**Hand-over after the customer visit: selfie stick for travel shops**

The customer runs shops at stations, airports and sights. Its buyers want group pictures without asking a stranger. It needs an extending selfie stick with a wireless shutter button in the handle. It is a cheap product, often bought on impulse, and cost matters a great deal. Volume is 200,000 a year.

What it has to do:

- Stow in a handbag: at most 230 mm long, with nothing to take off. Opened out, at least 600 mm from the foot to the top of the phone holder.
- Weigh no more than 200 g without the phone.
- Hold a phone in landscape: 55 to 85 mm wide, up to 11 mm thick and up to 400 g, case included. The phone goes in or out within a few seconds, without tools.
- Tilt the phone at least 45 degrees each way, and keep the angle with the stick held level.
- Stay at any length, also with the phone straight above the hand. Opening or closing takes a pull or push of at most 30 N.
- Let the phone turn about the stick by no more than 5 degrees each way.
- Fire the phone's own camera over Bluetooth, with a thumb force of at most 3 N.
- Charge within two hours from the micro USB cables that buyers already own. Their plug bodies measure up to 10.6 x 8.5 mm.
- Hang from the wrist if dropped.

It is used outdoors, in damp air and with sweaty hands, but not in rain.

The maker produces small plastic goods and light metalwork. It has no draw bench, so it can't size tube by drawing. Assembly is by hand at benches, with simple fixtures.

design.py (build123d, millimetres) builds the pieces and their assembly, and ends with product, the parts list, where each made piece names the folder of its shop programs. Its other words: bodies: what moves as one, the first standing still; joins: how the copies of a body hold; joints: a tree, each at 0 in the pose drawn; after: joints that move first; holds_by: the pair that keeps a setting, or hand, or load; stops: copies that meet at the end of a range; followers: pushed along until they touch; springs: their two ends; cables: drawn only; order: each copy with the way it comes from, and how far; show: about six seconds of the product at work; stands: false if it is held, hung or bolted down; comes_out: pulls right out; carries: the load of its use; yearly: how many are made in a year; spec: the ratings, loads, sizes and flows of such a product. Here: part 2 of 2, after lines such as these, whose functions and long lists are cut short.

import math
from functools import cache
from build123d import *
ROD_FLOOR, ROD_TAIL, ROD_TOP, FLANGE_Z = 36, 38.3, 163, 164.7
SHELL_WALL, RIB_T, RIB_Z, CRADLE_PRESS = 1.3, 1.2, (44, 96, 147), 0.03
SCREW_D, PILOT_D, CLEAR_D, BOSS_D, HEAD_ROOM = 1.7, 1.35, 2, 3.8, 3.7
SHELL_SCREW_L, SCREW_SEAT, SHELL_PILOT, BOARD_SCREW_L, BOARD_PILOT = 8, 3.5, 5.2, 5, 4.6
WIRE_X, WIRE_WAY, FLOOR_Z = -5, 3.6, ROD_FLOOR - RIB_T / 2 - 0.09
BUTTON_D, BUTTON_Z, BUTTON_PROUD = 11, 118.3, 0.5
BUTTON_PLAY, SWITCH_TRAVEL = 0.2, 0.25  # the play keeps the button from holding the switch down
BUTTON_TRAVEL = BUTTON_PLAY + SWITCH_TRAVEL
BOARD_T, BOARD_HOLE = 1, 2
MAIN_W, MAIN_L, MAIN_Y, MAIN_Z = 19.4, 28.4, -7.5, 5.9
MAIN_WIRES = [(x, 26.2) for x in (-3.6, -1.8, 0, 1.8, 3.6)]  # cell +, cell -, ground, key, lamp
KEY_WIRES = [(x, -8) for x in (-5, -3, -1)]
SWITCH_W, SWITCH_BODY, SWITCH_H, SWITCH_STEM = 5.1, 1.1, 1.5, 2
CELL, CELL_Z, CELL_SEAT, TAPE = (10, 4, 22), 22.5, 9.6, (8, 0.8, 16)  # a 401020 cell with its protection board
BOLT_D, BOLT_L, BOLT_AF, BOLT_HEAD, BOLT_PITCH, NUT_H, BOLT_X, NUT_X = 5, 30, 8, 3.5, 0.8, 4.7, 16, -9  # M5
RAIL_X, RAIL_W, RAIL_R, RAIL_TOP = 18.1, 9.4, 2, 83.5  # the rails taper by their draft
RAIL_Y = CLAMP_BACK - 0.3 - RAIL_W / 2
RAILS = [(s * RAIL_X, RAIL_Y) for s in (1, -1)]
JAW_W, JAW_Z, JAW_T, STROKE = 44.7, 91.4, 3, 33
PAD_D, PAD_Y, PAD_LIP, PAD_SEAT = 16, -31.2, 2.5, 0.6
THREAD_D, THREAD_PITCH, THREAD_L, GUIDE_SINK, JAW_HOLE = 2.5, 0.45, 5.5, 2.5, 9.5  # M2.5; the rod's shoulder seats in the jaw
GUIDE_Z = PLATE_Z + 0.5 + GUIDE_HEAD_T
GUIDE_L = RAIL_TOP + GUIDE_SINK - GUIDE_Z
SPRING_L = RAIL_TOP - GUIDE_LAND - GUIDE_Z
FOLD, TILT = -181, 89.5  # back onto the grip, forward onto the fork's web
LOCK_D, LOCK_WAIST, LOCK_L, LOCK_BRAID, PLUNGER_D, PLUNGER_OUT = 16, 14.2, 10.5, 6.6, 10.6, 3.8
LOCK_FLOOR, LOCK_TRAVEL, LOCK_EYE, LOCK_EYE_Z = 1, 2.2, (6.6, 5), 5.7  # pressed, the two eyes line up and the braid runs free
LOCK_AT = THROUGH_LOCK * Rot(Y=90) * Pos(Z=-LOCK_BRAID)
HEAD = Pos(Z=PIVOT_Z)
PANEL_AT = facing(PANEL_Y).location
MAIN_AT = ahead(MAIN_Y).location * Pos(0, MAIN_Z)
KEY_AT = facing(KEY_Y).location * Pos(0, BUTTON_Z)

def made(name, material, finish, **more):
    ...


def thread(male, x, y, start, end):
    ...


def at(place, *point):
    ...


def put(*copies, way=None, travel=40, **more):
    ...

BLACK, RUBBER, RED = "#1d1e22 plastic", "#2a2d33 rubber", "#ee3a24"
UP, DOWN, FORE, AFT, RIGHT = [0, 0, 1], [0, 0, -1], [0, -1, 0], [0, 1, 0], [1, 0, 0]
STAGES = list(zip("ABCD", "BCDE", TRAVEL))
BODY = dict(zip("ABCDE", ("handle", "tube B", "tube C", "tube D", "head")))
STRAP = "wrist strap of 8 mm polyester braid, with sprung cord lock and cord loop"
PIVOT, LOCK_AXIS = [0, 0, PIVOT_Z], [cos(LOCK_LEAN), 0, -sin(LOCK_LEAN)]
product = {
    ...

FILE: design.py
    "pieces": {
        **made("Front shell", "ABS", BLACK), **made("Back shell", "ABS", BLACK), **made("End cap", "ABS", BLACK),
        **made("Grip", "silicone", RUBBER), **made("Panel", "ABS", "#131417 plastic"), **made("Button", "PC", "#0b0b0d smoked translucent plastic"),
        **made("Main board", "FR4", "green"), **made("Button board", "FR4", "green"),
        **{n: p for t in "ABCDE" for n, p in made(f"Tube {t}", "stainless steel 304", "polished stainless steel", set=True).items()},
        **{n: p for t in "BCDE" for n, p in made(f"Friction shoe {t}", "phosphor bronze", "bronze", flexible=True).items()},  # CuSn8 in spring temper
        **made("Fork", "PA6-GF30", BLACK), **made("Wing knob", "PC-ABS", BLACK), **made("Clamp frame", "PC-ABS", BLACK),
        **made("Upper jaw", "PC-ABS", BLACK, threads=[thread(False, x, y, RAIL_TOP + GUIDE_SINK, RAIL_TOP + JAW_HOLE) for x, y in RAILS]),
        **made("Jaw pad", "silicone", RUBBER), **made("Jaw spring", "spring steel", "zinc steel"),
        **made("Guide rod", "cold-heading steel C10C", "nickel", threads=[thread(True, 0, 0, GUIDE_L, GUIDE_L + THREAD_L)]),
        "Bolt": {"bought": f"ISO4017 M{BOLT_D}x{BOLT_L}"}, "Nut": {"bought": f"ISO4032 M{BOLT_D}"},
        "Shell screw": {"bought": f"TAPPING {SCREW_D}x{SHELL_SCREW_L}"}, "Board screw": {"bought": f"TAPPING {SCREW_D}x{BOARD_SCREW_L}"},
        "Switch": {"bought": "tactile switch 5.1 x 5.1 x 1.5, 1.6 N, 12 V 50 mA", "finish": "steel", "material": "PA6", "grams": 0.1},
        "Switch stem": {"bought": "tactile switch 5.1 x 5.1 x 1.5, 1.6 N, 12 V 50 mA", "finish": "brass", "material": "brass", "grams": 0.02},
        "Socket": {"bought": "micro USB type B socket 7.5 x 5 x 2.6, surface-mounted", "finish": "steel", "material": "stainless steel 304", "grams": 0.3},
        "Radio": {"bought": "Bluetooth Low Energy chip, QFN 5 x 5 x 0.9", "finish": BLACK, "material": "FR4", "grams": 0.06},  # epoxy, as is the charger
        "Charger": {"bought": "lithium cell charger chip, SOT-23-5, set to 50 mA", "finish": BLACK, "material": "FR4", "grams": 0.02},
        "Cell": {"bought": "lithium polymer cell 401020, 3.7 V 50 mAh, with protection circuit", "finish": "aluminium", "material": "aluminium", "grams": 1.5},  # a foil pouch
        "Cell tape": {"bought": "double-sided foam tape 8 x 16 x 0.8", "finish": "white foam", "material": "foam", "grams": 0.05},
        "Wrist strap": {"bought": STRAP, "finish": f"{RED} fabric", "material": "fabric", "grams": 2},
        "Cord": {"bought": STRAP, "finish": "#c8202c fabric", "material": "fabric", "grams": 0.05},
        "Strap sleeve": {"bought": STRAP, "finish": "#ee3440 plastic", "material": "PP", "grams": 0.4},
        "Lock barrel": {"bought": STRAP, "finish": BLACK, "material": "acetal (POM)", "grams": 1.2},
        "Lock plunger": {"bought": STRAP, "finish": BLACK, "material": "acetal (POM)", "grams": 1},
    },
    "bodies": {
        "handle": [],
        **{BODY[t]: [f"Tube {t}-1", f"Friction shoe {t}-1"] + ["Fork-1", "Nut-1"] * (t == "E") for t in "BCDE"},
        "knob": ["Wing knob-1", "Bolt-1"],
        "clamp": ["Clamp frame-1", "Jaw pad-1", "Jaw spring-1", "Jaw spring-2"],
        "jaw": ["Upper jaw-1", "Jaw pad-2", "Guide rod-1", "Guide rod-2"],
        "button": ["Button-1"],
        "stem": ["Switch stem-1"],
        "plunger": ["Lock plunger-1"],
    },
    "joins": [
        ["End cap-1", "Front shell-1", "snap"], ["End cap-1", "Back shell-1", "snap"],
        ["Grip-1", "End cap-1", "press"],  # stretched over both shells as well, and keyed by the panel
        ["Panel-1", "Front shell-1", "snap"], ["Switch-1", "Button board-1", "solder"],
        ["Socket-1", "Main board-1", "solder"], ["Radio-1", "Main board-1", "solder"], ["Charger-1", "Main board-1", "solder"],
        ["Cell tape-1", "Back shell-1", "glue"], ["Cell-1", "Cell tape-1", "glue"],
        ["Tube E-1", "Fork-1", "crimp"], ["Fork-1", "Nut-1", "overmould"], ["Wing knob-1", "Bolt-1", "overmould"],
        ["Jaw pad-1", "Clamp frame-1", "snap"], ["Jaw pad-2", "Upper jaw-1", "snap"],
        ["Cord-1", "End cap-1", "tie"],
    ],
    "joints": [
        *[{"name": f"draw {t}", "type": "slide", "on": BODY[outer], "moves": BODY[t], "at": [0, 0, ROD_TOP], "axis": UP, "range": [0, travel],
           "holds_by": [f"Friction shoe {t}-1", f"Tube {outer}-1"]} for outer, t, travel in STAGES],
        {"name": "knob", "type": "screw", "on": "head", "moves": "knob", "at": PIVOT, "axis": RIGHT, "pitch": BOLT_PITCH, "range": [0, 7 * 360], "comes_out": True},
        {"name": "tilt", "type": "hinge", "on": "head", "moves": "clamp", "at": PIVOT, "axis": RIGHT, "range": [FOLD, TILT], "after": {"knob": 180}, "holds_by": ["Fork-1", "Clamp frame-1"]},
        {"name": "jaw", "type": "slide", "on": "clamp", "moves": "jaw", "at": at(HEAD, 0, RAIL_Y, RAIL_TOP), "axis": UP, "range": [0, STROKE]},
        {"name": "shutter", "type": "slide", "on": "handle", "moves": "button", "at": at(PANEL_AT, 0, BUTTON_Z, 0), "axis": AFT, "range": [0, BUTTON_TRAVEL]},  # the switch's dome returns it, all but its play
        {"name": "switch", "type": "slide", "on": "handle", "moves": "stem", "at": at(KEY_AT, 0, 0, BOARD_T + SWITCH_BODY), "axis": AFT, "range": [0, SWITCH_TRAVEL]},
        {"name": "cord lock", "type": "slide", "on": "handle", "moves": "plunger", "at": at(LOCK_AT, 0, 0, LOCK_L), "axis": LOCK_AXIS, "range": [-LOCK_TRAVEL, 0]},
    ],
    "stops": [
        *[{"joint": f"draw {t}", "at": end, "between": [f"Tube {t}-1", f"Tube {outer}-1"]} for outer, t, travel in STAGES for end in (0, travel)],
        {"joint": "tilt", "at": FOLD, "between": ["Upper jaw-1", "Grip-1"]},
        {"joint": "tilt", "at": TILT, "between": ["Clamp frame-1", "Fork-1"]},
        {"joint": "knob", "at": 0, "between": ["Wing knob-1", "Fork-1"]},
        {"joint": "jaw", "at": 0, "between": ["Upper jaw-1", "Clamp frame-1"]},
        {"joint": "jaw", "at": STROKE, "between": ["Guide rod-1", "Clamp frame-1"]},
        {"joint": "shutter", "at": 0, "between": ["Button-1", "Panel-1"]},
        {"joint": "shutter", "at": BUTTON_TRAVEL, "between": ["Button-1", "Switch stem-1"]},
        {"joint": "switch", "at": SWITCH_TRAVEL, "between": ["Switch stem-1", "Switch-1"]},
        {"joint": "cord lock", "at": -LOCK_TRAVEL, "between": ["Lock plunger-1", "Lock barrel-1"]},
        {"joint": "cord lock", "at": 0, "between": ["Lock plunger-1", "Wrist strap-1"]},
    ],
    "followers": [{"joint": "switch", "between": ["Switch stem-1", "Button-1"], "toward": -1}],
    "springs": [
        *[{"copy": f"Jaw spring-{k}", "from": ["jaw", at(HEAD, x, y, GUIDE_Z)], "to": ["clamp", at(HEAD, x, y, GUIDE_Z + SPRING_L)]} for k, (x, y) in enumerate(RAILS, 1)],
    ],
    "cables": [  # without the slack that lets them be soldered before the handle is shut
        *[{"d": 0.8, "finish": f"{colour} plastic", "through": [["handle", at(MAIN_AT, u, v, BOARD_T), AFT], ["handle", [-u, CELL_SEAT - TAPE[1] - CELL[1], MAIN_Z + v], AFT]]}
          for colour, (u, v) in zip(("red", "black"), MAIN_WIRES)],
        *[{"d": 0.8, "finish": f"{colour} plastic", "through": [["handle", at(MAIN_AT, u, v, 0), FORE], ["handle", [WIRE_X - k, -9.8, ROD_FLOOR], UP], ["handle", [WIRE_X - k, -9.8, RIB_Z[1]], UP],
                                                              ["handle", [WIRE_X - k, -9.4, BUTTON_Z + q - 4], UP], ["handle", at(KEY_AT, p, q, 0), FORE]]}
          for k, colour, (u, v), (p, q) in zip((-1, 0, 1), ("black", "yellow", "blue"), MAIN_WIRES[2:], KEY_WIRES[::-1])],
    ],

    "order": [
        {"group": "fork", "steps": [put("Nut-1"), put("Fork-1", way=RIGHT)]},  # moulded on, not pushed on
        {"group": "rod", "steps": [
            put("Tube E-1"),
            *[step for outer, t, _ in STAGES[::-1] for step in (put(f"Friction shoe {t}-1", way=UP, travel=140), put(f"Tube {outer}-1", way=UP, travel=140))],
            put("@fork", way=UP)]},
        {"group": "clamp", "steps": [
            put("Clamp frame-1"), put("Jaw pad-1", way=UP, travel=70), put("Upper jaw-1", way=UP), put("Jaw spring-1", "Jaw spring-2", way=DOWN, travel=80),
            put("Guide rod-1", "Guide rod-2", way=DOWN, travel=80), put("Jaw pad-2", path=[[0, 0, -8], [0, -30, 0]])]},
        {"group": "keypad", "steps": [put("Button board-1"), put("Switch-1", "Switch stem-1", way=FORE)]},
        {"group": "circuit", "steps": [put("Main board-1"), put("Socket-1", "Radio-1", "Charger-1", way=AFT)]},
        {"group": "front", "steps": [  # boards and cell are wired and tried first; the button board passes out through the window
            put("Front shell-1"), put("@circuit", way=AFT), put("Board screw-1", "Board screw-2", way=AFT), put("@keypad", way=FORE), put("Board screw-3", way=FORE)]},
        {"group": "panel", "steps": [put("Panel-1"), put("Button-1", way=AFT)]},
        {"group": "wing screw", "steps": [put("Bolt-1"), put("Wing knob-1", way=RIGHT)]},  # moulded on, not pushed on
        put("Back shell-1"), put("Cell tape-1", way=FORE), put("Cell-1", way=FORE), put("@rod", way=FORE), put("@front", way=FORE),
        put(*[f"Shell screw-{k}" for k in range(1, 5)], way=AFT), put("End cap-1", way=DOWN), put("Grip-1", way=DOWN, travel=170), put("@panel", way=FORE),
        put("@clamp", way=UP), put("@wing screw", way=RIGHT), put("Cord-1", "Strap sleeve-1", "Wrist strap-1", "Lock barrel-1", "Lock plunger-1", in_place="tied"),
    ],
    "show": [
        {"move": {"jaw": STROKE}, "seconds": 0.8}, {"move": {"jaw": 0}, "seconds": 0.4},
        {"move": {"knob": 180}, "seconds": 0.4}, {"move": {"tilt": -170}, "seconds": 0.8}, {"move": {"tilt": 25}, "seconds": 0.8}, {"move": {"knob": 0}, "seconds": 0.4},
        {"move": {f"draw {t}": travel for _, t, travel in STAGES}, "seconds": 1.6},
        {"move": {"shutter": BUTTON_TRAVEL}, "seconds": 0.2}, {"light": True, "seconds": 0.5}, {"move": {"shutter": 0}, "seconds": 0.2},
    ],
    "carries": [{"on": ["Jaw pad-1"], "newtons": 5}],
    "stands": False,
    "spec": {"size": [None, None, 300], "grams": 180, "volts": 5, "use": "held", "celsius": [5, 40],
             "loads": [{"on": "Clamp frame-1", "newtons": 5, "way": FORE, "at": at(HEAD, 0, PAD_Y, RAIL_TOP / 2)}, {"joint": "tilt", "newton_metres": 0.35}]},
}
